We need a steering lock with a built-in ignition switch for a small car, about 50,000 a year, each with two keys. The driver turns one key from LOCK through ACCESSORY and ON to START, in no more than half a turn. START must spring back without interrupting the ignition. The steering may lock only when the key is at least two thirds out, never just because it was turned back. We want at least 1,500 key codes. The fitter has to try the lock on the column first, then fix it so that ordinary tools won't take it off.

The column tube is 32 to 33 mm outside, with a window 10 mm wide and 22 mm long. Behind it is a 28 mm shaft collar with slots 9 mm wide and 22 mm long. Reach at least 4 mm into a slot when locked, and stay 0.5 mm clear of the collar when free. It should hold 200 N m at the shaft, and people will force the key with 2 N m. The face shows through a 30 mm panel hole. 42 mm behind that face the key's axis is 65 mm from the column's centre. The two axes lie in one plane and spread 20° apart toward the driver. Keep it within 130 mm along the key's axis, and 750 g with keys.

It switches 12 V at 20 A through four 6.3 x 0.8 mm blades, in a dry, dusty place from -30 to +80 °C. Aim for a factory cost of 9 euros. We're an ordinary lock and switch maker: a press shop, assembly benches and a toolroom, with suppliers for plastics, forgings, sand and die castings in the usual metals, machined and sintered parts, springs, welding, heat treatment and plating.

# The design

## What the column and the driver ask

200 N m at the collar's 14 mm radius is 14.3 kN sideways on whatever stands in the slot. That load must go straight into the body, never into the key's mechanism. The key itself sees a finger's torque, or 2 N m when forced.

There are two separate conditions for locking: the key is at LOCK, and it has been drawn out. A cam on the key's shaft can only sense the first. If it alone moved the bolt, turning the key back in a rolling car would lock the steering. So the key's presence needs its own sensor and catch.

## A T-shaped body

A straight lock, with its bolt in line with the key, is simplest. But its key would point square at the column, and the panel wants 20° between the two axes. So the key cylinder, bolt drive and switch lie on one axis, and an arm runs from the middle to a clamp on the column. The length is 112 mm, from the plug's face to the end of the switch cover.

The bolt slides square to the key's axis, so the cam pushes it directly. It therefore meets the column 20° off square, and its end is cut at that angle. Setting the bolt square to the column would make the cam push it at a slant.

The body is zinc, ZnAl4Cu1, die cast. Aluminium would be lighter, but 750 g leaves room for zinc. Hot-chamber casting gives the small cored bores and pockets with little machining, which the 9 euros need. Four slides form the housing. Only the two clamp threads, the retaining pin's hole and the switch screw's hole are machined afterwards.

## Gripping the tube for good

A cast cap closes the 30 mm long clamp. Its bore is 1 mm shallower than the housing's, so a 32 mm tube is gripped with the ears still 0.6 mm apart.

Rivets would be permanent but would not let the fitter try the lock first. Two M8 shear bolts are meant to do both. Their 4.8 mm necks break at about 16.5 N m (570 MPa x π x 4.8³ / 12) and leave round heads in recesses. Each then pulls about 10 kN (16.5 N m / (0.2 x 8 mm)).

## The bolt and its cam

The locking bolt is 12.7 mm round bar in case-hardened 16MnCr5, milled to 8 mm thick where it enters the 9 mm slot. The flats stop at the clamp's bore, so the full round bears in about 20 mm of guide. Locked, it stands 8.5 mm into the 33 mm bore.

The cam is a part disc of 11 mm radius with a flat 1.5 mm from the axis. It pushes a zinc carrier hooked into the bolt. The stroke is 11 - 1.5 mm less 0.2 mm of casting draft, or 9.3 mm. With the 1.5 mm nose the cam reaches 9.5 x sin 85° + 1.5 = 10.96 mm at ACCESSORY, so the bolt is out by 85°. The remaining 70° is dwell for the switch. ON is at 125° and START at 155°.

The bolt spring pushes with 10.1 N locked and 14.0 N withdrawn (0.42 N/mm x 24 and 33.3 mm). If the slot is out of line, the bolt waits on the collar and drops in as the wheel turns.

## Knowing that the key is still there

The key's flat lifts a feeler in the plug by 2.1 mm. A 5 mm ball carries this outward, and a 45° wedge turns it into 2.1 mm of slider travel along the cylinder. The slider brings a sprung catch pin in front of the withdrawn carrier.

When the key returns to LOCK, the cam is clear but the pin still holds. The key's point passes the feeler's crest after 20.1 of its 26 mm, which is 77%. The pin still overlaps the carrier by about 1 mm there, and the slider's spring draws it clear over the next few millimetres. The face that the pin holds slopes 16°, so the bolt's spring helps it out.

## Codes and the cylinder

Three cut depths on six wafers give 729 codes; seven give 2,187, so there are seven. Without a key they stand 1.3 mm out of the plug, in grooves of the sleeve. Away from LOCK the sleeve's wall holds them in the key's cuts, which traps the key. In 36 codes the cuts never get shallower toward the point and wouldn't trap it, so those must be left out. The sleeve is a separate casting, so the cylinder is built and coded on the bench. A 4 mm grooved pin then holds it in the housing.

## A switch that springs back but keeps the ignition on

The camshaft's tail sits 0.8 mm off centre, so the switch fits one way only. It turns a nylon rotor with a silver-plated bridge, pressed on the contacts by 10.8 N (3.26 N/mm x 3.3 mm).

The outer pads are 8 mm wide and the bridge's contact points 1.6 mm, at a radius of 9 mm, which gives 32° of contact each side of centre. Accessory is fed from 73° to 137°, ignition from 108° and the starter from 143°. Ignition therefore holds from ON to START and back.

A sprung ball marks the resting positions, with a deeper, steeper notch at ON to stop the returning key. Beyond ON the rotor picks up a ring that winds a 1.2 mm wire spring to about 0.2 N m.

## How the pieces are made

- **Clamp cap, sleeve, plug, camshaft, carrier:** zinc die castings, with draft and short cores. The sleeve's bore is reamed.
- **Shear bolts and catch pin:** cold-headed. The bolts' threads are rolled and the necks turned afterwards.
- **Feeler and slider:** metal injection moulded and case-hardened, because their ramps would cost too much to mill.
- **Wafers, lid, washer, return ring, bridge, terminals, face cap:** pressed from sheet.
- **Key blades:** blanked in nickel silver, then milled to code.
- **Switch case, its lid and the rotor:** moulded in PA6-GF30. The case is moulded over the terminals and the lid is welded on by ultrasound.
- **Switch cover and key heads:** moulded in TPE and PP.
- **Bought:** balls, circlip, grooved pin and tapping screw.

The lid under the arm and the washer behind the camshaft are held by staking cast rims and lugs over them, which saves screws and threads.

## Order of assembly

1. Load the plug with springs, wafers and feeler; slide it into the sleeve and fit the circlip.
2. Add the ball, face cap, slider and catch; push the cylinder into the housing and pin it.
3. Insert the camshaft with its detent through the rear, then stake its washer.
4. Slide the bolt in from the clamp, hook in the carrier from below, add its spring and stake the lid.
5. Screw in the closed switch and push on the cover.
6. Fit the clamp cap loosely with unbroken shear bolts.

## Check against the brief

- **Turn:** met, 155° of 180°.
- **Codes:** met, 2,151 (2,187 - 36) against 1,500.
- **Reach into the slot:** met, 5.3 mm at the slot's edges against 4 mm.
- **Clear of the collar:** met. The catch holds the bolt 0.4 mm inside the bore, which leaves 1.6 mm on a 32 mm tube. With all play taken up, an estimated 1.1 mm remains.
- **Locks only with the key two thirds out:** to be tested. The sizes give 77% or more. The bolt pushes the pin back with 4 N, which a catch spring of 4.1 N would barely exceed, so a weak one would rely on friction. The catch spring therefore gives 6.2 N (1.55 N/mm x 4 mm), and one that is 10% weak still outdoes that push with 5.6 N.
- **200 N m:** to be tested. With the load at the slot's edges the bolt's tip sees about 400 MPa, but if it acts 1 mm deeper, where it rises to 16.3 kN, near 600 MPa, which is about the core's yield. The zinc guide's mouth may dent. Clamp friction holds only about 100 N m (2 x 0.15 x 20.6 kN x 16.5 mm); beyond that the housing creeps until the bolt bears on the tube's window. The bolt needs a core that yields well above 600 MPa, such as 18CrNiMo7-6, and the dent and the window's edge must be worked out.
- **2 N m on the key:** to be tested. The stop lug takes 154 N at 13 mm radius. If the steering jams the bolt, the carrier takes 211 N (2 N m / 9.5 mm) and more as the cam turns; its strength is still to be calculated.
- **Fixed for good after a trial fit:** the trial is met, with finger-tight bolts; the rest isn't shown. The neck may leave a 3.7 mm stub for locking pliers, so it needs a notch at its foot. The heads press the zinc at 158 MPa (10.3 kN / 65 mm²), which creeps at 80 °C; the grip left must be found, and may call for wider heads.
- **Panel hole, key position and angle:** met; the face cap is 27 mm across. The 65 mm holds for a 33 mm tube; a 32 mm one sits 0.5 mm nearer, within the 1.5 mm round the cap.
- **Length:** met, 112 of 130 mm. **Mass:** met, about 600 of 750 g.
- **Terminals:** met, four of 6.3 x 0.8 mm. **20 A:** contact life and heating at 80 °C to be tested.
- **Spring-back and -30 to +80 °C:** to be tested. Both depend on grease that keeps friction between about 0.08 and 0.15. Too stiff, and START returns slowly; too slippery, and the key may overrun ON.
- **Dust:** the cover keeps it off the blades, but nothing is sealed against liquid. The keyway is open, so a dust test must show that feeler and catch still move.
- **9 euros:** not costed. Zinc castings, staking, pressed parts and the welded switch serve it and suit 50,000 a year; prices and assembly times are still to be added up.

I accept one trade-off: the lock can't be re-keyed, only replaced; the switch alone comes off. Wear of the zinc cam and carrier stays open. It shortens the bolt's stroke, and if the catch then misses the carrier, turning the key back locks the steering of a rolling car. The catch has only 0.7 mm in hand (9.3 - 8.6 mm), less play. Before release, a life test must show that the catch still drops in with both pieces worn; otherwise they need steel faces.

design.py (build123d, millimetres) builds the pieces and their assembly, and ends with product, the parts list, where each made piece names the folder of its shop programs. Its other words: bodies: what moves as one, the first standing still; joins: how the copies of a body hold; joints: a tree, each at 0 in the pose drawn; after: joints that move first; holds_by: the pair that keeps a setting, or hand, or load; flexible: thin and springy; stops: copies that meet at the end of a range; followers: pushed along until they touch; springs: their two ends; order: each copy with the way it comes from, and how far; show: about six seconds of the product at work; beside: lies by the product; part_of: the larger machine; in_place: wound, tied or threaded where it sits; yearly: how many are made in a year; spec: the ratings, loads, sizes and flows of such a product; aside: pushed off its place meanwhile. Part 1 of 2:

FILE: design.py
"""Steering column lock with ignition switch.

The lock's own axes: y along the key cylinder, x along the bolt, z through the clamp's ears.
Angles about y count from +z toward +x, the way that the key turns."""

from math import cos, radians, sin, sqrt, tan

from build123d import *


DRAFT, FINE_DRAFT = 1, 0.5
PLAY, FIT = 0.2, 0.15  # across a small running fit, and on each side between two castings
CUT, KEEP = Mode.SUBTRACT, Mode.INTERSECT

# Clamp, for a column tube of 32 to 33 mm
COLUMN_X, SKEW = 65, 20
BORE_R, RING_R, CLAMP_LENGTH, GAP = 16.5, 22, 30, 0.6
EAR_REACH, EAR_T = 30, 6
STUD_Z, BOSS_R, BOSS_LENGTH = 21.8, 7.6, 17.5
LEAD_DEPTH, EXIT_DEPTH, EXIT_D = 7, 8.8, 2.7  # cast cones at both ends of the tapped holes
CAP_RING_R, CAP_RIB_PEAK, CAP_RIB_R, CAP_RIB_T = 20, 25.5, 20, 2.5
CAP_BOSS_R, CAP_BOSS_TOP, CAP_SEAT = 7.8, 15.5, 12.5
CROWN_R, CROWN_TOP, CROWN_HOLE = 6, 24, 3
DRAW_UP = 1  # the cap's bore is this much shallower than a half circle, so that it grips before the ears meet

# Shear bolt, M8 x 1.25
THREAD_D, THREAD_LENGTH = 8, 28
DOME_D, DOME_RIM, DOME_TOP = 12.4, 3.4, 4.8
NECK_D, NECK_TOP = 4.8, 9
HEX_AF, HEX_TOP = 13, 14

# Housing
FACE_Y, BARREL_Y, BARREL_R = -42, -33, 14.5
ARM_FRONT, ARM_REAR, ARM_Z, TAIL_X, SEAM = -18, 8.5, 14, -18, 0.3
BLEND = [(-23, 0, 0), (-20.5, 0.3, 0.05), (-18.5, 1.2, 0.2), (-16.5, 3, 0.9)]  # the barrel flares into the arm
RIB_X, RIB_W = -17, 15
RIDGE_FOOT, RIDGE_Z, RIDGE_FRONT, PAD_REAR = 10, 16.8, -24.5, -6.5
BELL_Y, BELL_END, BELL_R = 13, 35, 16.5
BEAD_Y, BEAD = 30, 0.5  # groove for the cover
ROOF_Z, FLOOR_Z, LID_T = 11.5, -12.5, 1.5  # pocket for the bolt's drive
POCKET_X, POCKET_FRONT, POCKET_REAR = -15.8, -10.5, 2.6
GUIDE_X, GUIDE_RIB, GUIDE_D, GUIDE_WALL = 30.5, 6, 13, 1.3
LID_X, LID_FRONT, LID_REAR, LID_TO_COLUMN, LID_LEDGE = -16.8, -16.3, 6.8, 18.4, 1.2
LID_RIM_X, LID_RIM = (-14, 41), (1.2, 2, 0.9)  # width and height as cast, and height as staked to twice the width
BELL_LUG_ANGLES, BELL_LUG = (40, 255, 320), (6, 1, 1.3, 0.6)  # length and the same three sizes, above the camshaft's washer
GREASE_D, GREASE_ANGLE = 1.6, 30
BELL_BORE_R, BELL_FLOOR = 14.3, 13.7
CASE_SCREW_X, CASE_SCREW_Y = 18.8, 20
SCREW_D, SCREW_LENGTH, SCREW_PILOT = 2.9, 9.5, 2.6  # the switch's tapping screw

# Locking bolt and its carrier
BOLT_Y, BOLT_D, TIP_T, PROJECTION = -8, 12.7, 8, 8.5
BOLT_TAIL, HOOK_X, HOOK_W, HOOK_Z, TIP_ROOT_R, NOTCH_ROOT_R = 22, 25, 5, -1, 0.762, 0.381
POST_T, POST_Z, RAIL_W, RAIL_Z = 4.8, 3.5, 8, -5
RAMP, RELEASE = 2.4, 16  # the catch pin's lead-in, and the angle of the face that it holds
BOLT_SPRING_Z, BOLT_SPRING_X = -9.3, (-16.4, 13.6)
BOLT_TIP = COLUMN_X + (PROJECTION - BORE_R - BOLT_Y * sin(radians(SKEW))) / cos(radians(SKEW))
RAIL_Y = POCKET_FRONT + PLAY + RAIL_W / 2

# Cylinder
CAP_D, CAP_T, CAP_HOLE, CAP_LIP = 27, 0.4, 19.4, 0.4
PLUG_FACE, PLUG_FACE_R, MOUTH_W, DIMPLE_D = -42.3, 9.5, 11, 7.5
PLUG_BORE, PLUG_R, PLUG_END, FLANGE_R, FLANGE_Y = 13, 6.4, -10.8, 10.6, -39.6
SLEEVE_R, SLEEVE_RIM, SLEEVE_END, SEAT_Y, SLEEVE_RIB_X, SLEEVE_RIB_W = 10.6, -34.2, -13.3, -13, -13.4, 7.4
PIN_X, PIN_Y, PIN_D, PIN_LENGTH = 9.4, -20, 4, 18  # retaining pin, a solid grooved pin to ISO 8740 in a blind hole
PIN_ZS = (-9.8, PIN_LENGTH - 9.8)
CLIP_D, CLIP_OUTER, CLIP_T, CLIP_MOUTH, CLIP_Y = 11, 14.8, 1, 9.6, SLEEVE_END + 0.1  # crescent circlip on the plug's tail
WAFER_T, WAFER_W, WAFER_PITCH, WAFER_THROW, WAFER_TAB, GROOVE_W = 1, 5.4, 2.1, 1.3, (4.5, 1.6, 3), 6.2
WAFER_YS = [-31.8 + WAFER_PITCH * k for k in range(7)]
WAFER_SPRING_X, WAFER_SPRING_Z, WARD_NOSE = 3.85, -3.2, (-38.5, -35)
KEYWAY_WAIST, GROOVE_END = WAFER_YS[1] + WAFER_PITCH / 2, WAFER_YS[0] - WAFER_T / 2 - 2 * FIT

# Keys
KEY_T, KEY_W, KEY_LENGTH, SHOULDER_Y = 2.4, 7.2, 26, -40.8
KEY_NECK_W, KEY_NECK = 10.2, 15
LEVELS = {"deep": 2.4, "middle": 3, "shallow": 3.6}  # any may follow any other: 2187 codes
CODE = ["middle", "deep", "deep", "shallow", "middle", "middle", "deep"]
VALLEY, PEAK = 1.2, 0.6  # lands of the cuts
FLUTE_R, FLUTE_DEPTH, FLUTE_END, FLUTE_RUNOUT = 1.587, 0.4, -6.5, 20
POINT_T, POINT_W, POINT_LENGTH = 0.4, 0.5, 4
HEEL_W, HEEL_YS, HEEL_HOLES = 20, (-17, -26), [(-5.5, -21.5), (5.5, -21.5)]
BOW_T, BOW_SPOT_Y = 4.8, -23
RING_D, RING_WIRE = 23.5, 1.2
TAG_SIZE, TAG_T, TAG_HOLE, TAG_HOLE_Y = (8, 7.5), 0.8, 2.4, -1.4

# Key sensing and bolt catch
FEELER_YS, FEELER_W, FEELER_R, FEELER_LIFT = (-39.3, -33.4), 5, 6.45, 2.1
FEELER_RAMP, FEELER_SLOPE = (-38.2, -34.9), 18
SENSING_BALL, BALL_Y = 5, -36
SLIDER_X, SLIDER_W, SLIDER_NOSE, SLIDER_END, WEDGE = -9.6, 4.2, -36.8, -22.3, 45  # the wedge's angle counts from the ball's path
SLIDER_POCKET, PASSAGE_Y = (-32.5, -23.5), -38.2
CATCH_D, CATCH_LENGTH, CATCH_CONE, CATCH_HEAD_D, CATCH_HEAD_T = 2, 13.3, 0.8, 2.8, 1
BALL_X = FEELER_LIFT - FEELER_R - SENSING_BALL / 2
SLIDER_TRAVEL = FEELER_LIFT * tan(radians(WEDGE))

# Camshaft, and the key's positions after LOCK
ACCESSORY, ON, START = 85, 125, 155
CAM_R, CAM_FLAT, CAM_Y, CAM_NOSE_R, STEM_R = 11, 1.5, -1.8, 1.5, 4.6
JOURNAL_R, COLLAR_R, COLLAR_Y = 11.1, 12.1, 11.5
LUG_R, LUG_W, LUG_ANGLE = 13.8, 4, 70  # the stop lug stands off the detent ball's line
WASHER_T, WASHER_HOLE = 0.5, 18
TONGUE_X, TONGUE_END = 2.3, -14.3
DRIVE, DRIVE_OFFSET, DRIVE_END = (6, 3), 0.8, 22  # off centre, so that the switch goes on one way only
DETENT_BALL, DETENT_Y, DETENT_SEAT, DETENT_Z = 4, 8.5, -3, 10.1
DETENT_COIL, DETENT_WIRE = 3.8, 0.75
DETENT_NEST = sqrt((DETENT_BALL / 2) ** 2 - (DETENT_COIL / 2 - DETENT_WIRE) ** 2)  # the ball sits in the spring's end coil, its centre this far above it
NOTCHES = [(0, DETENT_Z, 35), (ACCESSORY, DETENT_Z, 35), (ON, 10.8, 50)]  # angle, radius of the ball's centre and flank; ON stops the key as it springs back
START_TRACK = 10.7  # the ball stays low from ON to START
DETENT_LEAD = 35  # slope of the cone that presses the ball into the notch at LOCK as the camshaft goes in

# Switch, 12 V 20 A, with 6.3 x 0.8 blades for DIN 46244 receptacles
CASE_R, CASE_BORE_R, CASE_Y, CONTACT_Y = 14.1, 12.5, 16.2, 32
CASE_LID_T, CASE_LID_HOLE, CASE_KEY, ARC_GAP = 1.2, 8.8, (4, 2.5), 0.8
CASE_KEY_R = BELL_R - 0.7  # the key ends below the bell's outside, which leaves room for the gate's vestige under the cover
WELD_SHEAR, WELD_LEAD, WELD_TRAVEL, WELD_FLASH = 0.3, 0.5, 1.2, 0.3  # the lid's shear joint: interference a side, lead-in, melt travel and bead of melt
ROTOR_R, ROTOR_Y, ROTOR_WEB, ROTOR_SEAT, HUB_R = 12.1, 25.6, 1.8, 25, 5.6
BRIDGE_T, BRIDGE_ARM_W, BRIDGE_ARMS, DIMPLE_TOP, DIMPLE_H = 0.8, 5.4, (0, 105, 215), 1.6, 0.8
DIMPLES = [(9, 0), (9, 215), (4, 135)]  # radius and angle
BLADE_W, BLADE_T, BLADE_SPAN, BLADE_HOLE, PAD_W, PAD_LENGTH = 6.3, 0.8, (2.4, 12), (1.7, 4), 8, 4.8
TERMINALS = [  # angle, radius of the blade's back, and which way the pad points: battery, accessory, starter, ignition
    (DIMPLES[2][1] + ON, 0.4, 180), ((ACCESSORY + ON) / 2, 12, 0),
    (START + (ON - ACCESSORY) / 2, 12, 0), (DIMPLES[1][1] + (ON + START) / 2, 12, 0)]
COIL_R, COIL_WIRE, COIL_PITCH, COIL_TURNS, COIL_LEG, COIL_Y, COIL_PRELOAD = 7.05, 1.2, 1.25, 5.5, 11.7, 16.9, 125
RETURN_R, RETURN_T, RETURN_TAB, RETURN_LIP, RETURN_LIP_SPAN = 8.2, 1, (4, 11.8), 4, (5.5, 11)
LEG_X = COIL_R + COIL_WIRE / 2
BRIDGE_Y = CONTACT_Y - DIMPLE_H - BRIDGE_T

# Switch cover
COVER_YS, COVER_RS, COVER_WALL = (27, 37, 58, 69.5), (18, 15.2, 14.6, 11), 1.5
CABLE_HOLE = 12

# Coil springs: outer diameter, wire, active coils, free length, fitted length
TAN = tan(radians(DRAFT))
SPRINGS = {
    "Bolt spring": (5.6, 0.6, 25, 54, BOLT_SPRING_X[1] - BOLT_SPRING_X[0]),
    "Wafer spring": (2, 0.2, 10, 8.3, WAFER_TAB[1] + WAFER_THROW - WAFER_SPRING_Z),
    "Slider spring": (4, 0.4, 12, 18.6, SEAT_Y - SLIDER_END),
    "Catch spring": (2.7, 0.38, 11, 12, SLIDER_POCKET[1] - SLIDER_POCKET[0] - CATCH_HEAD_T),
    "Detent spring": (DETENT_COIL, DETENT_WIRE, 8, 13.6, DETENT_Z - DETENT_NEST - DETENT_SEAT),
    "Contact spring": (7, 0.7, 3, 8.7, BRIDGE_Y - ROTOR_SEAT)}

CLAMP = Location((COLUMN_X, 0, 0), (0, 0, SKEW))


def across(y):
    """A plane square to the cylinder; its x is the lock's z, so that its angles are the key's."""
    return Plane((0, y, 0), x_dir=(0, 0, 1), z_dir=(0, 1, 0))


def outline(points, radius=0, mode=Mode.ADD):
    """A polygon in the open sketch, with its corners rounded."""
    face = Face(Wire.make_polygon(points))
    face = face if face.normal_at().Z > 0 else Face(Wire.make_polygon(points[::-1]))
    add(face.fillet_2d(radius, face.vertices()) if radius else face, mode=mode)


def span(x0, x1, y0, y1, radius=0, mode=Mode.ADD):
    outline([(x0, y0), (x1, y0), (x1, y1), (x0, y1)], radius, mode)


def mirrored(half):
    """A whole outline from its right half."""
    return half + [(-x, y) for x, y in half[::-1] if x]


def turned(profile, plane=across(0), mode=Mode.ADD):
    """A revolve of (radius, height) about the plane's normal."""
    face = plane * Face(Wire.make_polygon([(r, 0, h) for r, h in profile]))
    revolve(face, Axis(plane.origin, plane.z_dir), mode=mode)


def cored(plane, d, depth, draft=DRAFT):
    """A cast hole, d across at its floor, which lies on the plane."""
    turned([(0, 0), (d / 2, 0), (d / 2 + depth * tan(radians(draft)), depth), (0, depth)], plane, CUT)


def lid_outline(inset, x=LID_X, front=LID_FRONT, radius=2):
    """From x to its skewed end beside the clamp."""
    ends = [(COLUMN_X - (LID_TO_COLUMN + inset + y * sin(radians(SKEW))) / cos(radians(SKEW)), y) for y in (front + inset, LID_REAR - inset)]
    outline([(x, front + inset), *ends, (x, LID_REAR - inset)], radius)

def make_housing(machined=True, staked=True):
    spread = 2 if staked else 1
    with BuildPart() as clamp:
        with BuildSketch(Plane.XZ) as ring:
            Circle(RING_R)
            outline([(0, -EAR_REACH), (-EAR_T, -EAR_REACH), (-EAR_T - 1, 0), (-EAR_T, EAR_REACH), (0, EAR_REACH)])
            span(-GAP / 2, 40, -40, 40, mode=CUT)
            fillet([v for v in ring.vertices() if v.X < -1], 1.5)
        extrude(amount=CLAMP_LENGTH, both=True)
        with BuildSketch(Plane.YZ):
            end, tip = CLAMP_LENGTH / 2, CLAMP_LENGTH / 2 - EAR_REACH * TAN
            outline(mirrored([(tip, -EAR_REACH), (end, 0), (tip, EAR_REACH)]))
        extrude(amount=40, both=True, mode=KEEP)
        fillet([e for e in clamp.edges().filter_by(Axis.X) if abs(e.center().Z) > EAR_REACH - 0.1 and abs(e.center().Y) > 10], 0.8)
    with BuildPart() as boss:
        with BuildSketch(Plane.YZ.offset(-1)) as arch:
            outline(mirrored([(BOSS_R + 0.8, 1), (BOSS_R - 0.2, STUD_Z + BOSS_R - 0.5)]))
            fillet(arch.vertices().group_by(Axis.Y)[-1], BOSS_R - 0.5)
        extrude(amount=BOSS_LENGTH - 1, dir=(-1, 0, 0))
        fillet(boss.faces().sort_by(Axis.X)[0].edges().sort_by(Axis.Z)[1:], 1.5)
    leaning = Pos(0, 0, STUD_Z) * Rot(0, DRAFT, 0) * Pos(0, 0, -STUD_Z) * boss.part
    with BuildPart() as half_clamp:
        add(clamp.part)
        add([Rot(turn, 0, 0) * leaning for turn in (0, 180)])
        fillet([e for e in half_clamp.edges(Select.NEW) if e.center().X < 0.5 - EAR_T and abs(e.center().Z) > 1.5], 1.5)
    with BuildPart() as housing:
        # Arm, with the sloping tail behind the cylinder
        with BuildSketch() as plan:
            outline([(TAIL_X, ARM_FRONT), (56, ARM_FRONT), (47, ARM_REAR), (16, ARM_REAR), (11, BELL_Y - 1),
                     (-6, BELL_Y - 1), (-10, ARM_REAR), (TAIL_X, ARM_REAR)])
            fillet([v for v in plan.vertices() if v.X < 20], 2.5)
        extrude(amount=ARM_Z, both=True, taper=DRAFT)
        fillet(housing.faces().sort_by(Axis.Z)[-1].edges(), 1.2)
        with BuildSketch(Plane.XZ):
            outline([(TAIL_X - 1, 5), (-7.5, ARM_Z + 1), (TAIL_X - 1, ARM_Z + 1)])
        extrude(amount=30, both=True, mode=CUT)
        with BuildSketch(Plane.YZ.offset(BARREL_R)):  # parting seam
            outline([(ARM_FRONT + 0.2, -0.5), (ARM_FRONT - SEAM, 0), (ARM_FRONT + 0.2, 0.5)])
        extrude(amount=COLUMN_X - 2 * BARREL_R)
        # Barrel and its rib, switch bell, ridge
        turned([(0, BARREL_Y), (BARREL_R - 0.4, BARREL_Y), (BARREL_R, BARREL_Y + 0.4), (BARREL_R, BLEND[0][0]), (0, BLEND[0][0])])
        for y, wider, lower in BLEND:
            with BuildSketch(across(y)):
                with Locations((0, wider)):
                    Ellipse(BARREL_R - lower, BARREL_R + wider) if wider else Circle(BARREL_R)
        loft()
        for y, wider, _ in [(BARREL_Y + 0.5, 0, 0), *BLEND]:  # the seam runs on along the barrel
            with BuildSketch(across(y)):
                with Locations((0, BARREL_R + 2 * wider + SEAM - 1)):
                    RegularPolygon(1, 4)
        loft(ruled=True)
        with BuildSketch():
            span(RIB_X, -5, BARREL_Y, ARM_FRONT + 4)
        rib = extrude(amount=RIB_W / 2, both=True, taper=2 * DRAFT, mode=Mode.PRIVATE)
        add(rib.fillet(1.5, rib.edges().filter_by(Axis.Y).group_by(Axis.X)[1]))
        turned([(0, ARM_REAR - 1), (ARM_Z - 0.5, ARM_REAR - 1), (BELL_R, BELL_Y), (BELL_R, BEAD_Y - 1), (BELL_R - BEAD, BEAD_Y - 0.7),
                (BELL_R - BEAD, BEAD_Y + 0.7), (BELL_R, BEAD_Y + 1), (BELL_R, BELL_END - 1), (BELL_R - BEAD, BELL_END), (0, BELL_END)])
        with BuildSketch(Plane.XY.offset(RIDGE_FOOT)):
            outline([(-9, RIDGE_FRONT), (2.5, RIDGE_FRONT), (2.5, BELL_Y + 2.5), (-5.5, BELL_Y + 2.5), (-5.5, PAD_REAR), (-9, PAD_REAR)])
        ridge = extrude(amount=RIDGE_Z - RIDGE_FOOT, taper=18, mode=Mode.PRIVATE)
        add(ridge.split(Plane((-1.3, 0, RIDGE_Z), z_dir=(-1, 0, -1))))
        cored(Plane((-3.5, PAD_REAR - 5.5, RIDGE_Z - 0.5)), 2.5, 1, 20)
        turned([(0, BELL_BORE_R), (4, BELL_BORE_R), (3.2, CASE_SCREW_X), (0, CASE_SCREW_X)], Plane((0, CASE_SCREW_Y, 0), z_dir=(1, 0, 0)))  # pad for the switch's screw
        # Half clamp
        add(CLAMP * half_clamp.part)
        with Locations(CLAMP):
            Cylinder(BORE_R, 2 * CLAMP_LENGTH, rotation=(90, 0, 0), mode=CUT)
        # Pockets and the lid's rebate in the underside
        with BuildSketch(Plane.XY.offset(FLOOR_Z)):
            front, rear = LID_FRONT + LID_LEDGE, LID_REAR - LID_LEDGE
            outline([(POCKET_X, POCKET_FRONT), (12, POCKET_FRONT), (12, front), (GUIDE_X, front), (GUIDE_X, rear), (15, rear), (15, POCKET_REAR), (POCKET_X, POCKET_REAR)], 0.8)
            lid_outline(LID_LEDGE, GUIDE_X + GUIDE_RIB, BOLT_Y + GUIDE_D / 2 + GUIDE_WALL - LID_LEDGE, 1.2)
        for pocket in extrude(amount=ROOF_Z - FLOOR_Z, mode=Mode.PRIVATE).solids():
            pocket = pocket.draft(pocket.faces().sort_by(Axis.Z)[1:-1], Plane.XY.offset(FLOOR_Z), DRAFT)
            add(pocket.split(Plane((POCKET_X, 0, 4.6), z_dir=(0.87, 0, -1))), mode=CUT)
        with BuildSketch(Plane.XY.offset(FLOOR_Z)):
            span(BOLT_SPRING_X[0], POCKET_X + 1, RAIL_Y - 3.1, RAIL_Y + 3.1)
        extrude(amount=6.3, mode=CUT)
        with BuildSketch(Plane.XY.offset(FLOOR_Z)):
            lid_outline(0)
        extrude(amount=-LID_T - 0.1, mode=CUT)
        with BuildSketch(Plane.XY.offset(-ARM_Z)):  # rims that a roller stakes over the lid's long edges
            width, *heights = LID_RIM
            for y, inward in ((LID_FRONT - width, 1), (LID_REAR + width, -1)):
                span(*LID_RIM_X, y, y + inward * width * spread)
        extrude(amount=-heights[staked], taper=2 * DRAFT)
        # Bolt guide with two grease grooves
        guide = Plane((GUIDE_X - 0.5, BOLT_Y, 0), x_dir=(0, 0, 1), z_dir=(1, 0, 0))
        cored(guide, GUIDE_D - 0.1, 26, FINE_DRAFT)
        for angle in (GREASE_ANGLE, -GREASE_ANGLE):
            cored(Plane(guide.location * Rot(0, 0, angle) * Pos(GUIDE_D / 2, 0)), GREASE_D, 26, FINE_DRAFT)
        # Seat of the sleeve
        with BuildSketch(across(BARREL_Y)):
            Circle(SLEEVE_R + FIT)
            span(-SLEEVE_RIB_W / 2 - PLAY, SLEEVE_RIB_W / 2 + PLAY, SLEEVE_RIB_X - 0.5, 0, 0.8)
        extrude(amount=SEAT_Y - BARREL_Y, taper=DRAFT, mode=CUT)
        with BuildSketch(across(SEAT_Y - 1)):
            Circle(PLUG_R + 2 * PLAY)
            with Locations((0, SLIDER_X)):
                Circle(CATCH_D / 2 + FIT)
        extrude(amount=4.5, mode=CUT)
        cored(-across(SEAT_Y + CLIP_T), CLIP_OUTER + PLAY, 2)
        # Camshaft's bearing with its detent notches and stop recess, switch chamber
        bore = JOURNAL_R + FIT
        turned([(0, POCKET_REAR - 1), (bore, POCKET_REAR - 1), (bore + PLAY, COLLAR_Y), (COLLAR_R + PLAY, COLLAR_Y), (COLLAR_R + PLAY, BELL_FLOOR),
                (BELL_BORE_R, BELL_FLOOR), (BELL_BORE_R + (BELL_END - BELL_FLOOR) * TAN, BELL_END), (0, BELL_END)], mode=CUT)
        ball = DETENT_BALL / 2 + (COLLAR_Y - DETENT_Y) * TAN
        for angle, seat, flank in NOTCHES:
            with BuildSketch(across(COLLAR_Y).rotated((0, angle, 0))):
                apex = seat + ball / cos(radians(flank))
                outline([(apex, 0), (apex - 3 * tan(radians(flank)), 3), (5, 0), (apex - 3 * tan(radians(flank)), -3)])
                span(0, seat + ball + PLAY, -5, 5, mode=KEEP)
            extrude(amount=DETENT_Y - 2.3 - COLLAR_Y, taper=DRAFT, mode=CUT)
        with BuildSketch(across(COLLAR_Y)):
            SlotArc(Edge.make_circle(START_TRACK, start_angle=ON, end_angle=START + 2), 2 * ball)
        extrude(amount=DETENT_Y - 2.3 - COLLAR_Y, taper=DRAFT, mode=CUT)
        cored(Plane((0, COLLAR_Y, DETENT_Z), z_dir=(0, 1, 0)), DETENT_BALL + 3 * PLAY, BELL_FLOOR - COLLAR_Y, DETENT_LEAD)
        with BuildPart(mode=CUT):
            with BuildSketch(across(COLLAR_Y).rotated((0, LUG_ANGLE, 0))):
                ends = [Rot(0, 0, a) * Pos(20, side * LUG_W / 2) for a, side in ((0, -1), (START / 2, 0), (START, 1))]
                roots = [Rot(0, 0, a) * Pos(5, side * LUG_W / 2) for a, side in ((START, 1), (0, -1))]
                outline([p.position for p in ends + roots])
            extrude(amount=3, taper=-2 * DRAFT)
            turned([(0, COLLAR_Y), (LUG_R + PLAY, COLLAR_Y), (LUG_R + PLAY + 3 * TAN, COLLAR_Y + 3), (0, COLLAR_Y + 3)], mode=KEEP)
        length, width, *heights = BELL_LUG
        for angle in BELL_LUG_ANGLES:  # lugs that are staked over the camshaft's washer, only as far in as the floor bears it
            with BuildSketch(across(BELL_FLOOR).rotated((0, angle, 0))):
                span(BELL_BORE_R - width, BELL_BORE_R + 0.5, -length / 2, length / 2)
            extrude(amount=WASHER_T + heights[staked], taper=2 * DRAFT)
            if staked:
                with BuildSketch(across(BELL_FLOOR + WASHER_T).rotated((0, angle, 0))):
                    span(BELL_BORE_R - width * spread, BELL_BORE_R + 0.5, -length / 2, length / 2)
                extrude(amount=heights[staked], taper=2 * DRAFT)
        with BuildSketch(across(BELL_END)):  # notch for the switch's key
            span(CASE_R, BELL_R + 1, -(CASE_KEY[0] + PLAY) / 2, (CASE_KEY[0] + PLAY) / 2)
        extrude(amount=-CASE_KEY[1] - PLAY, mode=CUT)
        # Tapped and drilled holes, or the cores that lead them
        for z in (STUD_Z, -STUD_Z):
            stud = Plane(CLAMP * Location((0, 0, z), (0, -90, 0)))
            cored(stud.offset(BOSS_LENGTH - EXIT_DEPTH), EXIT_D, EXIT_DEPTH + 0.3, SKEW + DRAFT)
            if machined:
                cored(stud, THREAD_D, BOSS_LENGTH, 0)
            else:
                cored(-stud.offset(LEAD_DEPTH), 1, LEAD_DEPTH, SKEW + DRAFT)
        if machined:
            cored(Plane((CASE_BORE_R, CASE_SCREW_Y, 0), z_dir=(1, 0, 0)), SCREW_PILOT, 8, 0)
            turned([(0, -BARREL_R), (PIN_D / 2, -BARREL_R), (PIN_D / 2, PIN_ZS[1]), (0, PIN_ZS[1] + 0.3 * PIN_D)], Plane((PIN_X, PIN_Y, 0)), CUT)
    return housing.part


def make_clamp_cap():
    face = Plane.YZ.offset(GAP / 2)
    with BuildPart() as cap:
        with BuildSketch(Plane.XZ) as gable:
            outline([(0, -EAR_REACH - 1), (EAR_T - 0.3, -EAR_REACH - 1), (CAP_RIB_PEAK, 0), (EAR_T - 0.3, EAR_REACH + 1), (0, EAR_REACH + 1)])
            fillet(gable.vertices().sort_by(Axis.X)[-1], CAP_RIB_R)
        extrude(amount=CLAMP_LENGTH, both=True)
        with BuildSketch(face):
            Rectangle(CLAMP_LENGTH - 2 * CAP_RIB_T - 1.6, 3 * EAR_REACH)
        extrude(amount=CROWN_TOP, taper=-DRAFT, mode=CUT)
        with BuildSketch(Plane.XZ):
            Circle(CAP_RING_R)
            span(0, EAR_T - 0.5, -EAR_REACH - 1, EAR_REACH + 1)
        extrude(amount=CLAMP_LENGTH, both=True)
        with BuildSketch(face):
            RectangleRounded(CLAMP_LENGTH, 2 * EAR_REACH, 1.2)
        extrude(amount=CROWN_TOP, taper=DRAFT, mode=KEEP)
        for side in (1, -1):
            with BuildSketch(face.offset(1)):
                with Locations((0, side * STUD_Z)):
                    Circle(CAP_BOSS_R + 0.2)
                span(-CAP_BOSS_R - 0.2, CAP_BOSS_R + 0.2, side * 11.5, side * STUD_Z)
            boss = extrude(amount=CAP_BOSS_TOP - 1 - GAP / 2, taper=2 * DRAFT, mode=Mode.PRIVATE)
            add(boss.fillet(0.6, boss.faces().sort_by(Axis.X)[-1].edges()))
        with BuildSketch():
            with BuildLine():
                Polyline((CROWN_TOP - 0.5, CROWN_R), (CROWN_TOP, CROWN_R - 0.5), (CROWN_TOP, 0), (BORE_R - 1, 0), (BORE_R - 1, CROWN_R + 4.5))
                RadiusArc((BORE_R - 1, CROWN_R + 4.5), (CROWN_TOP - 0.5, CROWN_R), -13)
            make_face()
        revolve(axis=Axis.X)
        with Locations((-DRAW_UP, 0, 0)):
            Cylinder(BORE_R, 2 * CLAMP_LENGTH, rotation=(90, 0, 0), mode=CUT)
        cored(Plane.YZ.offset(BORE_R - DRAW_UP - 1), CROWN_HOLE - 0.5, 11, 2 * DRAFT)
        for z in (STUD_Z, -STUD_Z):
            cored(Plane((CAP_SEAT, 0, z), z_dir=(1, 0, 0)), DOME_D + 0.6, 8, 2 * DRAFT)
            cored(Plane((CAP_SEAT, 0, z), z_dir=(-1, 0, 0)), THREAD_D + 0.4, CAP_SEAT, 1.5 * DRAFT)
    return cap.part


def make_shear_bolt():
    corner = HEX_AF / 2 / cos(radians(30))
    with BuildPart() as bolt:
        turned([(0, -THREAD_LENGTH), (THREAD_D / 2 - 0.8, -THREAD_LENGTH), (THREAD_D / 2, 0.8 - THREAD_LENGTH), (THREAD_D / 2, 0), (DOME_D / 2, 0),
                (DOME_D / 2, DOME_RIM), (NECK_D / 2 + 0.5, DOME_TOP), (NECK_D / 2, DOME_TOP + 0.5), (NECK_D / 2, NECK_TOP - 0.5), (NECK_D / 2 + 0.5, NECK_TOP),
                (corner + 0.1, NECK_TOP), (corner + 0.1, HEX_TOP - 0.7), (HEX_AF / 2 - 0.2, HEX_TOP), (0, HEX_TOP)], Plane.XY)
        with BuildSketch():
            RegularPolygon(corner, 6)
        extrude(amount=2 * THREAD_LENGTH, both=True, mode=KEEP)
    return bolt.part


def make_locking_bolt():
    """Along x, with the middle of its tip at the origin."""
    tail = BOLT_TAIL - BOLT_TIP
    with BuildPart() as bolt:
        turned([(0, tail), (BOLT_D / 2, tail), (BOLT_D / 2, 5), (0, 5)], Plane.YZ)
        split(bisect_by=Plane((0, 0, 0), z_dir=(-cos(radians(SKEW)), -sin(radians(SKEW)), 0)))
        with BuildSketch(Plane.XZ.rotated((0, 0, SKEW))):  # the flats end at the clamp's bore, so the round bears in the whole guide
            for side in (1, -1):
                span(-PROJECTION, 10, side * TIP_T / 2, side * BOLT_D, TIP_ROOT_R)
        extrude(amount=BOLT_D, both=True, mode=CUT)
        with BuildSketch(Plane.XZ):  # notch for the carrier's hook
            span(HOOK_X - BOLT_TIP, HOOK_X + HOOK_W - BOLT_TIP, -BOLT_D, HOOK_Z, NOTCH_ROOT_R)
        extrude(amount=BOLT_D, both=True, mode=CUT)
    return bolt.part


def make_carrier():
    front, rear, bottom = RAIL_Y - RAIL_W / 2, RAIL_Y + RAIL_W / 2, FLOOR_Z + 0.1
    back, base = -CAM_FLAT - POST_T, Plane.XY.offset(bottom)
    with BuildPart() as carrier:
        with BuildSketch(base):  # the post that cam and catch pin hold, with the pin's lead-in
            outline([(-CAM_FLAT - RAMP * tan(radians(RELEASE)), front), (-CAM_FLAT, front + RAMP), (-CAM_FLAT, POCKET_REAR - PLAY), (back, POCKET_REAR - PLAY),
                     (back, front + RAMP), (back + RAMP, front)])
        extrude(amount=POST_Z - bottom, taper=DRAFT)
        with BuildSketch(base):
            span(-CAM_FLAT - 1, BOLT_SPRING_X[1] + 3, front + 0.05, rear)
        extrude(amount=RAIL_Z - bottom, taper=DRAFT)
        with BuildSketch(base):
            span(BOLT_SPRING_X[1] + 1, HOOK_X + 1, front + 0.3, rear - 2)
        extrude(amount=4.5, taper=DRAFT)
        with BuildSketch(base):  # the hook stays clear of the notch's roof when the steering tilts the bolt
            span(HOOK_X, HOOK_X + HOOK_W, BOLT_Y - 4.5, BOLT_Y + 4.5, 0.6)
        extrude(amount=HOOK_Z - 4 * PLAY - bottom, taper=DRAFT)
        with BuildSketch(Plane.YZ.offset(BOLT_SPRING_X[1])):  # the spring's channel
            with BuildLine():
                Polyline((RAIL_Y - 2.95, BOLT_SPRING_Z), (RAIL_Y - 3.05, bottom), (RAIL_Y + 3.05, bottom), (RAIL_Y + 2.95, BOLT_SPRING_Z))
                ThreePointArc((RAIL_Y + 2.95, BOLT_SPRING_Z), (RAIL_Y, BOLT_SPRING_Z + 2.9), (RAIL_Y - 2.95, BOLT_SPRING_Z))
            make_face()
        extrude(amount=30, dir=(-1, 0, 0), mode=CUT)
    return carrier.part


def make_lid():
    with BuildPart() as lid:
        with BuildSketch():
            lid_outline(PLAY, LID_X + PLAY)
        extrude(amount=LID_T)
    return lid.part


def make_face_cap(crimped=True):
    outer, inner, length = CAP_D / 2, CAP_D / 2 - CAP_T, BARREL_Y - FACE_Y - PLAY
    lip = CAP_LIP * crimped
    with BuildPart() as cap:
        with BuildSketch(Plane.XZ) as wall:
            outline([(CAP_HOLE / 2, 0), (outer, 0), (outer, length - 1), (outer - lip, length), (inner - lip, length), (inner, length - 1),
                     (inner, CAP_T), (CAP_HOLE / 2, CAP_T)])
            fillet([v for v in wall.vertices() if v.X > inner + 0.1 and v.Y < 0.1], 3 * CAP_T)
            fillet([v for v in wall.vertices() if abs(v.X - inner) < 0.01 and v.Y < 1], 2 * CAP_T)
        revolve(axis=Axis.Z)
    return cap.part


def make_sleeve(machined=True):
    front, head = FACE_Y + CAP_T, CAP_D / 2 - CAP_T
    with BuildPart() as sleeve:
        turned([(FLANGE_R + PLAY, front), (head - 0.9, front), (head - 0.06, front + 0.8), (head, SLEEVE_RIM), (head - 1.2 * CAP_LIP, BARREL_Y), (SLEEVE_R, BARREL_Y),
                (SLEEVE_R - (SLEEVE_END - BARREL_Y) * TAN, SLEEVE_END), (0, SLEEVE_END), (0, FLANGE_Y + PLAY), (FLANGE_R + PLAY, FLANGE_Y + PLAY)])
        with BuildSketch(across(BARREL_Y)):
            span(-SLEEVE_RIB_W / 2, SLEEVE_RIB_W / 2, SLEEVE_RIB_X, -7, 0.8)
        extrude(amount=SLEEVE_END - BARREL_Y, taper=DRAFT)
        cored(across(FLANGE_Y), *((PLUG_BORE, 27, 0) if machined else (PLUG_BORE - 1, 27, FINE_DRAFT)))
        with BuildSketch(across(GROOVE_END)):  # the wafer grooves are shut at the front, so locked wafers hold the plug in
            Rectangle(2 * (PLUG_R + WAFER_THROW), GROOVE_W)
        extrude(amount=SLEEVE_END - GROOVE_END, taper=-FINE_DRAFT, mode=CUT)
        with BuildSketch():  # cross groove for the retaining pin
            SlotCenterPoint((SLEEVE_R + 1, PIN_Y), (PIN_X, PIN_Y), PIN_D + PLAY)
        extrude(amount=SLEEVE_R, both=True, mode=CUT)
        with BuildSketch(across(PASSAGE_Y)):  # the slider's passage
            with Locations((0, SLIDER_X)):
                Rectangle(SLIDER_W + PLAY, SLIDER_W + PLAY)
        extrude(amount=SLEEVE_END - PASSAGE_Y, taper=-FINE_DRAFT, mode=CUT)
        if machined:
            cored(Plane((-4, BALL_Y, 0), z_dir=(-1, 0, 0)), SENSING_BALL + PLAY, 10, 0)
    return sleeve.part


def keyway():
    """It widens from its waist toward both ends. The wards for the key's flutes begin in cones, where the key is centred already."""
    (point, full), ward = WARD_NOSE, FLUTE_R - PLAY / 2
    with BuildPart() as core:
        with BuildSketch(across(KEYWAY_WAIST)):
            Rectangle(KEY_W + PLAY, KEY_T + PLAY)
        extrude(amount=18, both=True, taper=-FINE_DRAFT)
        radii = [(ward - abs(y - KEYWAY_WAIST) * TAN / 2, y) for y in (full, KEYWAY_WAIST, POCKET_FRONT + 1)]
        for side in (1, -1):
            turned([(0, point), (ward - 0.6, point), *radii, (0, POCKET_FRONT + 1)], Plane((side * (KEY_T / 2 - FLUTE_DEPTH + FLUTE_R), 0, 0), z_dir=(0, 1, 0)), CUT)
    return core.part

def make_plug():
    end, flange = PLUG_END, FACE_Y + CAP_T + 0.1
    slot_w, slot_t = WAFER_W + PLAY, WAFER_T + PLAY
    groove = [(PLUG_R, CLIP_Y), (CLIP_D / 2, CLIP_Y), (CLIP_D / 2, CLIP_Y + CLIP_T + 0.1), (PLUG_R, CLIP_Y + CLIP_T + 0.1)]  # for the circlip
    with BuildPart() as plug:
        turned([(0, PLUG_FACE), (PLUG_FACE_R - 0.3, PLUG_FACE), (PLUG_FACE_R, PLUG_FACE + 0.3), (PLUG_FACE_R, flange), (FLANGE_R, flange),
                (FLANGE_R, FLANGE_Y - PLAY), (PLUG_R, FLANGE_Y), *groove, (PLUG_R, end - 0.4), (PLUG_R - 0.4, end), (0, end)])
        add(keyway(), mode=CUT)
        with BuildSketch(across(PLUG_FACE)):
            Rectangle(MOUTH_W, KEY_T + 0.5)
        extrude(amount=SHOULDER_Y - PLUG_FACE, mode=CUT)
        turned([(0, PLUG_FACE), (DIMPLE_D / 2, PLUG_FACE), (0, PLUG_FACE + 2.2)], mode=CUT)
        with BuildSketch(across(end)):  # socket for the camshaft's tongue
            Circle(STEM_R + 0.1)
            span(-10, 10, -CAM_FLAT - 0.1, TONGUE_X + PLAY, mode=KEEP)
        extrude(amount=TONGUE_END - 2 * FIT - end, taper=DRAFT, mode=CUT)
        for k, y in enumerate(WAFER_YS):  # wafer slots and spring pockets, from alternate sides
            side = Plane((0, y, 0)).rotated((0, 180 * k, 0))
            with BuildSketch(side):
                Rectangle(slot_w, slot_t)
            extrude(amount=PLUG_R + 1, both=True, taper=-FINE_DRAFT, mode=CUT)
            with BuildSketch(side.offset(WAFER_SPRING_Z)):
                span(slot_w / 2 - 0.3, WAFER_SPRING_X, -slot_t / 2 - 0.1, slot_t / 2 + 0.1)
            extrude(amount=2 * PLUG_R, taper=-FINE_DRAFT, mode=CUT)
            cored(Plane(side.location * Pos(WAFER_SPRING_X, 0, WAFER_SPRING_Z)), SPRINGS["Wafer spring"][0] + PLAY, 2 * PLUG_R, FINE_DRAFT)
        with BuildSketch(Plane.YZ):  # the feeler's passage
            span(FEELER_YS[0] - PLAY / 2, FEELER_YS[1] + PLAY / 2, -(FEELER_W + PLAY) / 2, (FEELER_W + PLAY) / 2)
        extrude(amount=-PLUG_R - 1, taper=-FINE_DRAFT, mode=CUT)
    return plug.part


def make_feeler():
    """It lies across the keyway; lifted by the key's flat side, its round back is flush with the plug."""
    (front, rear), (foot, top), crest = FEELER_YS, FEELER_RAMP, FEELER_LIFT - KEY_T / 2
    with BuildPart() as feeler:
        with BuildSketch():
            outline([(crest, rear), (crest, top), (crest - (top - foot) * tan(radians(FEELER_SLOPE)), foot), (-KEY_T / 2 - PLAY, front), (-FEELER_R, front), (-FEELER_R, rear)])
        extrude(amount=FEELER_W / 2, both=True, taper=FINE_DRAFT)
        with Locations((FEELER_LIFT, BALL_Y, 0)):
            Cylinder(FEELER_R, 10, rotation=(90, 0, 0), mode=KEEP)
    return feeler.part


def make_wafer(level):
    """As it lies with the key in; the lower edge of its window reads the key."""
    with BuildPart() as wafer:
        with BuildSketch():
            Circle(PLUG_R)
            Rectangle(WAFER_W, 3 * PLUG_R, mode=KEEP)
            span(0, *WAFER_TAB, 0.4)
            span(-KEY_T / 2 - PLAY, KEY_T / 2 + PLAY, -LEVELS[level], KEY_W + PLAY - LEVELS[level], mode=CUT)
        extrude(amount=WAFER_T)
    return wafer.part


def make_slider():
    inner, outer = SLIDER_W / 2, -SLIDER_W / 2
    ratio = tan(radians(WEDGE))
    heel = BALL_Y + SENSING_BALL / 2 / cos(radians(WEDGE)) + (SLIDER_X + inner - BALL_X) * ratio  # the wedge touches the ball
    with BuildPart() as slider:
        with BuildSketch():
            outline([(outer, SLIDER_NOSE), (inner - (heel - SLIDER_NOSE) / ratio, SLIDER_NOSE), (inner, heel), (inner, SLIDER_END), (outer, SLIDER_END)])
        extrude(amount=SLIDER_W / 2, both=True, taper=FINE_DRAFT)
        with BuildSketch(Plane.XY.offset(-1.5)):
            span(-1.5, 1.5, *SLIDER_POCKET)
        extrude(amount=SLIDER_W, mode=CUT)
        with BuildSketch(across(SLIDER_POCKET[1])):
            SlotCenterPoint((2, 0), (0, 0), CATCH_D + PLAY)
        extrude(amount=SLIDER_END - SLIDER_POCKET[1], mode=CUT)
    return slider.part


CATCH_PROFILE = [(0, -CATCH_HEAD_T), (CATCH_HEAD_D / 2, -CATCH_HEAD_T), (CATCH_HEAD_D / 2, 0), (CATCH_D / 2, 0), (CATCH_D / 2, CATCH_LENGTH - CATCH_CONE),
                 (CATCH_D / 2 - CATCH_CONE * tan(radians(RELEASE)), CATCH_LENGTH), (0, CATCH_LENGTH)]  # the cone lies along the carrier's face


def make_catch_pin():
    with BuildPart() as pin:
        turned(CATCH_PROFILE, Plane.XY)
    return pin.part


def make_camshaft():
    journal, end = POCKET_REAR + 0.1, BELL_FLOOR - PLAY
    with BuildPart() as shaft:
        turned([(0, journal), (JOURNAL_R, journal), (JOURNAL_R + PLAY, COLLAR_Y), (COLLAR_R, COLLAR_Y), (COLLAR_R, end), (0, end)])
        with BuildSketch(across(COLLAR_Y).rotated((0, LUG_ANGLE, 0))):
            Circle(LUG_R)
            span(JOURNAL_R - 1, LUG_R + 1, -LUG_W / 2, LUG_W / 2, mode=KEEP)
        extrude(amount=end - COLLAR_Y)
        with BuildSketch(across(journal)) as cam:
            Circle(CAM_R)
            span(-20, 20, -20, -CAM_FLAT, mode=CUT)
            fillet([v for v in cam.vertices() if v.Y < -1], CAM_NOSE_R)
        extrude(amount=CAM_Y - journal, taper=FINE_DRAFT)
        with BuildSketch(across(journal)):  # stem; a second flat makes its end the tongue that the plug drives
            Circle(STEM_R)
            span(-20, 20, -20, 0.05 - CAM_FLAT, mode=CUT)
        extrude(amount=TONGUE_END - journal, taper=FINE_DRAFT)
        with BuildSketch(across(POCKET_FRONT)):
            span(-10, 10, TONGUE_X, 10)
        extrude(amount=TONGUE_END - POCKET_FRONT, taper=-DRAFT, mode=CUT)
        with BuildSketch(across(end)):  # cored round the detent's pocket
            Circle(JOURNAL_R - 2)
            SlotCenterPoint((10, 0), (-1, 0), 6.4, mode=CUT)
        extrude(amount=journal + 1.4 - end, taper=2 * DRAFT, mode=CUT)
        with BuildSketch(across(end)):
            with Locations((0, DRIVE_OFFSET)):
                Rectangle(*DRIVE)
        extrude(amount=DRIVE_END - end, taper=DRAFT)
        chamfer(shaft.faces().sort_by(Axis.Y)[-1].edges(), 0.6)
        cored(Plane((0, DETENT_Y, DETENT_SEAT)), DETENT_BALL, 15)
    return shaft.part


def make_camshaft_washer():
    """It seats on the bell's floor and takes the staking, so that the camshaft's collar keeps its end play."""
    length, width, *_ = BELL_LUG
    with BuildPart() as washer:
        with BuildSketch():
            Circle(BELL_BORE_R - PLAY / 2)
            Circle(WASHER_HOLE / 2, mode=CUT)
            for angle in BELL_LUG_ANGLES:
                with Locations(Rot(0, 0, angle) * Pos(BELL_BORE_R, 0)):
                    RectangleRounded(2 * (width + FIT), length + 2 * PLAY, 0.3, mode=CUT)
        extrude(amount=WASHER_T)
    return washer.part


def make_rotor():
    front, web, end = CASE_Y, ROTOR_Y + ROTOR_WEB, CONTACT_Y - 0.4
    with BuildPart() as rotor:
        turned([(0, front), (HUB_R, front), (HUB_R + 0.15, ROTOR_Y), (ROTOR_R, ROTOR_Y), (ROTOR_R - 0.15, end), (10.5, end), (10.3, web), (5.1, web),
                (5, web + 2), (3.75, web + 2), (3.65, ROTOR_SEAT), (0, ROTOR_SEAT)])
        with BuildSketch(across(front)):
            with Locations((0, DRIVE_OFFSET)):
                Rectangle(DRIVE[0] + FIT, DRIVE[1] + FIT)
        extrude(amount=DRIVE_END + 1 - front, taper=DRAFT, mode=CUT)
        with BuildSketch(across(ROTOR_Y).rotated((0, -ON, 0))):  # the finger meets the return ring's tab at ON
            Circle(ROTOR_R)
            span(-20, -RETURN_R - 0.5, RETURN_TAB[0] / 2, RETURN_TAB[0] / 2 + 2.5, mode=KEEP)
        extrude(amount=-2.5)
        with BuildSketch(across(BRIDGE_Y - 1.2)):  # notches that drive the bridge
            for angle in BRIDGE_ARMS:
                with Locations(Rot(0, 0, angle) * Pos(ROTOR_R, 0)):
                    Rectangle(8, BRIDGE_ARM_W + PLAY)
        extrude(amount=3, mode=CUT)
    return rotor.part


def make_bridge():
    with BuildPart() as bridge:
        with BuildSketch():
            Circle(7)
            for angle in BRIDGE_ARMS:
                with Locations(Rot(0, 0, angle) * Pos(5.9, 0)):
                    RectangleRounded(11.8, BRIDGE_ARM_W, 0.8)
        extrude(amount=BRIDGE_T)
        for radius, angle in DIMPLES:
            for z, mode in ((BRIDGE_T, Mode.ADD), (0, CUT)):
                turned([(0, z), (DIMPLE_TOP / 2 + DIMPLE_H, z), (DIMPLE_TOP / 2, z + DIMPLE_H), (0, z + DIMPLE_H)], Plane((Rot(0, 0, angle) * Pos(radius, 0)).position), mode)
    return bridge.part


def make_terminal():
    """The pad's contact face lies on z = 0 and points to -x; the blade's back is on x = 0."""
    root, top = BLADE_SPAN
    with BuildPart() as terminal:
        with BuildSketch(Plane.XZ) as section:
            outline([(-PAD_LENGTH, 0), (0, 0), (0, top), (-BLADE_T, top), (-BLADE_T, BLADE_T), (-PAD_LENGTH, BLADE_T)])
            fillet([v for v in section.vertices() if v.X > -0.1 and v.Y < 0.1], 2 * BLADE_T)
            fillet([v for v in section.vertices() if -1 < v.X < -0.5 and 0.5 < v.Y < 1], BLADE_T)
        extrude(amount=PAD_W / 2, both=True)
        with BuildSketch(Plane.YZ):
            outline(mirrored([(PAD_W / 2, 0), (PAD_W / 2, root), (BLADE_W / 2, root), (BLADE_W / 2, top - 1), (BLADE_W / 2 - 1, top)]))
            with Locations((0, top - BLADE_HOLE[1])):
                Circle(BLADE_HOLE[0] / 2, mode=CUT)
        extrude(amount=-PAD_LENGTH, mode=KEEP)
    return terminal.part


TERMINAL_PLACES = [across(CONTACT_Y).location * Rot(0, 0, angle) * Pos(radius, 0) * Rot(0, 0, turn) for angle, radius, turn in TERMINALS]


def spring_notch():
    """The return spring's fixed leg and the return ring's lip bear on its sides."""
    with BuildPart() as notch:
        with BuildSketch(across(CASE_Y)):
            span(5, 20, -LEG_X - RETURN_T, LEG_X)
        extrude(amount=ROTOR_Y - CASE_Y)
    return notch.part


WELD_R = CASE_BORE_R + PLAY
SPIGOT_R, SPIGOT_END = WELD_R + WELD_SHEAR, CASE_Y + WELD_LEAD + WELD_TRAVEL
WELD_STEP = [(SPIGOT_R, CASE_Y + WELD_LEAD), (WELD_R, CASE_Y + WELD_LEAD + WELD_SHEAR)]  # the lid's spigot stands on this step until it melts


def make_switch_case():
    with BuildPart() as case:
        turned([(CASE_R, CASE_Y), (SPIGOT_R + 0.1, CASE_Y), *WELD_STEP, (CASE_BORE_R, CONTACT_Y), (0, CONTACT_Y), (0, BELL_END), (CASE_R + (BELL_END - CASE_Y) * TAN, BELL_END)])
        add(spring_notch(), mode=CUT)
        with BuildSketch(across(BELL_END)):  # key
            span(CASE_R - 1, CASE_KEY_R, -CASE_KEY[0] / 2, CASE_KEY[0] / 2)
        extrude(amount=-CASE_KEY[1], taper=DRAFT)
        cored(Plane((CASE_BORE_R - 1, CASE_SCREW_Y, 0), z_dir=(1, 0, 0)), SCREW_D + 2 * PLAY, 5)
        for pad in TERMINAL_PLACES[1:]:  # air gaps beside the pads where the current breaks keep the arc off the plastic
            with BuildSketch(Plane(pad)):
                span(-PAD_LENGTH, -2 * BLADE_T, -PAD_W / 2 - ARC_GAP, PAD_W / 2 + ARC_GAP)
            extrude(amount=BLADE_T, mode=CUT)
        for pad in TERMINAL_PLACES:  # the mould bears on each bend, so that no feather of plastic lies under it
            with BuildSketch(Plane(pad)):
                span(-2 * BLADE_T, 0, -PAD_W / 2, PAD_W / 2)
            extrude(amount=0.5, mode=CUT)
        add([place * make_terminal() for place in TERMINAL_PLACES], mode=CUT)
    return case.part


def make_switch_lid(welded=True):
    """It shuts the switch and takes the rotor's thrust. Ultrasound shears its oversize spigot into the case until its flange seats on the rim."""
    front, hole, end = CASE_Y - CASE_LID_T, CASE_LID_HOLE / 2, SPIGOT_END + WELD_FLASH * welded
    seam = [*WELD_STEP, (WELD_R, end)] if welded else [(SPIGOT_R, end)]
    with BuildPart() as lid:
        turned([(hole + 0.1, front), (CASE_R - 0.1, front), (CASE_R, CASE_Y), (SPIGOT_R, CASE_Y), *seam, (WELD_R - 1.1, end), (WELD_R - 1.2, CASE_Y), (hole, CASE_Y)])
        add(spring_notch(), mode=CUT)
    return lid.part


def make_return_spring():
    with BuildPart() as spring:
        with BuildLine() as coil:
            Helix(COIL_PITCH, COIL_PITCH * COIL_TURNS, COIL_R)
        with BuildSketch(Plane(coil.line @ 0, z_dir=coil.line % 0)):
            Circle(COIL_WIRE / 2)
        sweep(path=coil.line, is_frenet=True)
        for end in (0, 1):
            with BuildSketch(Plane(coil.line @ end + Vector(0, 0.2, 0), z_dir=(0, -1, 0))):
                Circle(COIL_WIRE / 2 - 0.02)
            extrude(amount=COIL_LEG + 0.2)
    return spring.part


def make_return_ring():
    """The lip stands up along z; the ring's x is the lock's."""
    with BuildPart() as ring:
        with BuildSketch():
            Circle(RETURN_R)
            outline([(-LEG_X + RETURN_T / 2, RETURN_LIP_SPAN[0]), (3, RETURN_LIP_SPAN[0]), (-3, RETURN_LIP_SPAN[1]), (-LEG_X + RETURN_T / 2, RETURN_LIP_SPAN[1])])
            span(-RETURN_TAB[0] / 2, RETURN_TAB[0] / 2, -RETURN_TAB[1], 0, 0.5)
            Circle(HUB_R + 2 * PLAY, mode=CUT)
        extrude(amount=RETURN_T)
        with BuildSketch(Plane.XZ.offset(-RETURN_LIP_SPAN[0])):
            with Locations((-LEG_X + RETURN_T / 2, 1.5 * RETURN_T)):
                Circle(1.5 * RETURN_T)
                Circle(RETURN_T / 2, mode=CUT)
                Rectangle(3, 3, align=Align.MAX, mode=KEEP)
            span(-LEG_X - RETURN_T, -LEG_X, 1.5 * RETURN_T, RETURN_LIP)
        extrude(amount=RETURN_LIP_SPAN[0] - RETURN_LIP_SPAN[1])
    return ring.part


def make_cover():
    (mouth, step, shoulder, end), (collar_r, body_r, shoulder_r, end_r), wall = COVER_YS, COVER_RS, COVER_WALL
    with BuildPart() as cover:
        with BuildSketch() as section:
            outline([(BELL_R + 0.4, mouth), (collar_r, mouth), (collar_r - 0.2, step), (body_r, step), (shoulder_r, shoulder), (end_r, end),
                     (CABLE_HOLE / 2, end), (CABLE_HOLE / 2, end - wall), (end_r - 1.1, end - wall), (shoulder_r - wall, shoulder - 0.2), (body_r - wall, BELL_END), (BELL_R, BELL_END),
                     (BELL_R, BEAD_Y + 1), (BELL_R - BEAD, BEAD_Y + 0.7), (BELL_R - BEAD, BEAD_Y - 0.2), (BELL_R, BEAD_Y - 1.2)])
            fillet([v for v in section.vertices() if v.Y in (shoulder, end) and v.X > CABLE_HOLE / 2], 2)
            fillet([v for v in section.vertices() if v.Y == step], 0.5)
        revolve(axis=Axis.Y)
    return cover.part


def key_edge(cut=True):
    """The blade's edge from shoulder to tip, as half width and distance; the blank is uncut."""
    cuts = [(LEVELS[level], y - SHOULDER_Y) for level, y in zip(["deep", *CODE], [WAFER_YS[0] - WAFER_PITCH, *WAFER_YS])]
    bitting = [(KEY_W / 2, 3), (LEVELS["deep"], 5.5)]
    for (a, start), (b, end) in zip(cuts, cuts[1:]):
        lands = (VALLEY, PEAK) if a < b else (PEAK, VALLEY)
        bitting += [(a, start + lands[0] / 2), (b, end - lands[1] / 2)] * (a != b)
    bitting += [(cuts[-1][0], cuts[-1][1] + PEAK / 2)]
    return [(KEY_W / 2, 0), *(bitting if cut else [(KEY_W / 2, KEY_LENGTH - 4)]), (1.2, KEY_LENGTH - 1.2), (POINT_W / 2, KEY_LENGTH)]


def key_outline(cut=True):
    with BuildSketch() as blank:
        outline(mirrored([(HEEL_W / 2, HEEL_YS[1]), (HEEL_W / 2, HEEL_YS[0]), (KEY_NECK_W / 2, HEEL_YS[0]), (KEY_NECK_W / 2, 0), *key_edge(cut)]))
        fillet([v for v in blank.vertices() if v.Y < -1], 1.5)
        with Locations(HEEL_HOLES):
            Circle(1.5, mode=CUT)
    return blank.sketch


def make_key_blade():
    """Along +y, with the shoulders at the origin."""
    with BuildPart() as blade:
        add(key_outline())
        extrude(amount=KEY_T / 2, both=True)
        for side in (1, -1):
            with BuildSketch(Plane.YZ):  # the point's bevel lifts the feeler
                outline([(KEY_LENGTH - POINT_LENGTH, side * KEY_T / 2), (KEY_LENGTH, side * POINT_T / 2), (KEY_LENGTH, side * KEY_T / 2)])
            extrude(amount=KEY_W, both=True, mode=CUT)
            low = side * (KEY_T / 2 - FLUTE_DEPTH + FLUTE_R)
            with BuildLine(Plane.YZ) as path:
                Line((KEY_LENGTH + 1, low), (FLUTE_END, low))
                JernArc((FLUTE_END, low), (-1, 0), FLUTE_RUNOUT, -side * 15)
            with BuildSketch(Plane((0, KEY_LENGTH + 1, low), x_dir=(0, 0, side), z_dir=(0, 1, 0))):
                Circle(FLUTE_R)
            sweep(path=path.line, mode=CUT)
    return blade.part


def make_key_head():
    with BuildPart() as head:
        with BuildSketch() as bow:
            outline(mirrored([(0, -39), (11, -38), (15.2, -19), (12.5, -13.5)]))
            fillet([v for v in bow.vertices() if v.X], 4)
            fillet(bow.vertices().sort_by(Axis.Y)[0], 60)
            outline(mirrored([(7.2, -34.6), (9, -27.8)]), 1.6, CUT)
        extrude(amount=BOW_T / 2, both=True, taper=3)
        fillet(head.edges().group_by(Axis.Z)[0] + head.edges().group_by(Axis.Z)[-1], 1.3)
        for side in (1, -1):
            cored(Plane((0, BOW_SPOT_Y, side * (BOW_T / 2 - 0.4)), z_dir=(0, 0, side)), 7.2, 1, 10)
            with BuildSketch(Plane.XY.offset(side * KEY_T / 2)):
                span(-KEY_NECK_W / 2 - 0.1, KEY_NECK_W / 2 + 0.1, -KEY_NECK, 0)
            extrude(amount=side * BOW_T, dir=(0, 0, 1), mode=CUT)
        add(make_key_blade(), mode=CUT)
    return head.part
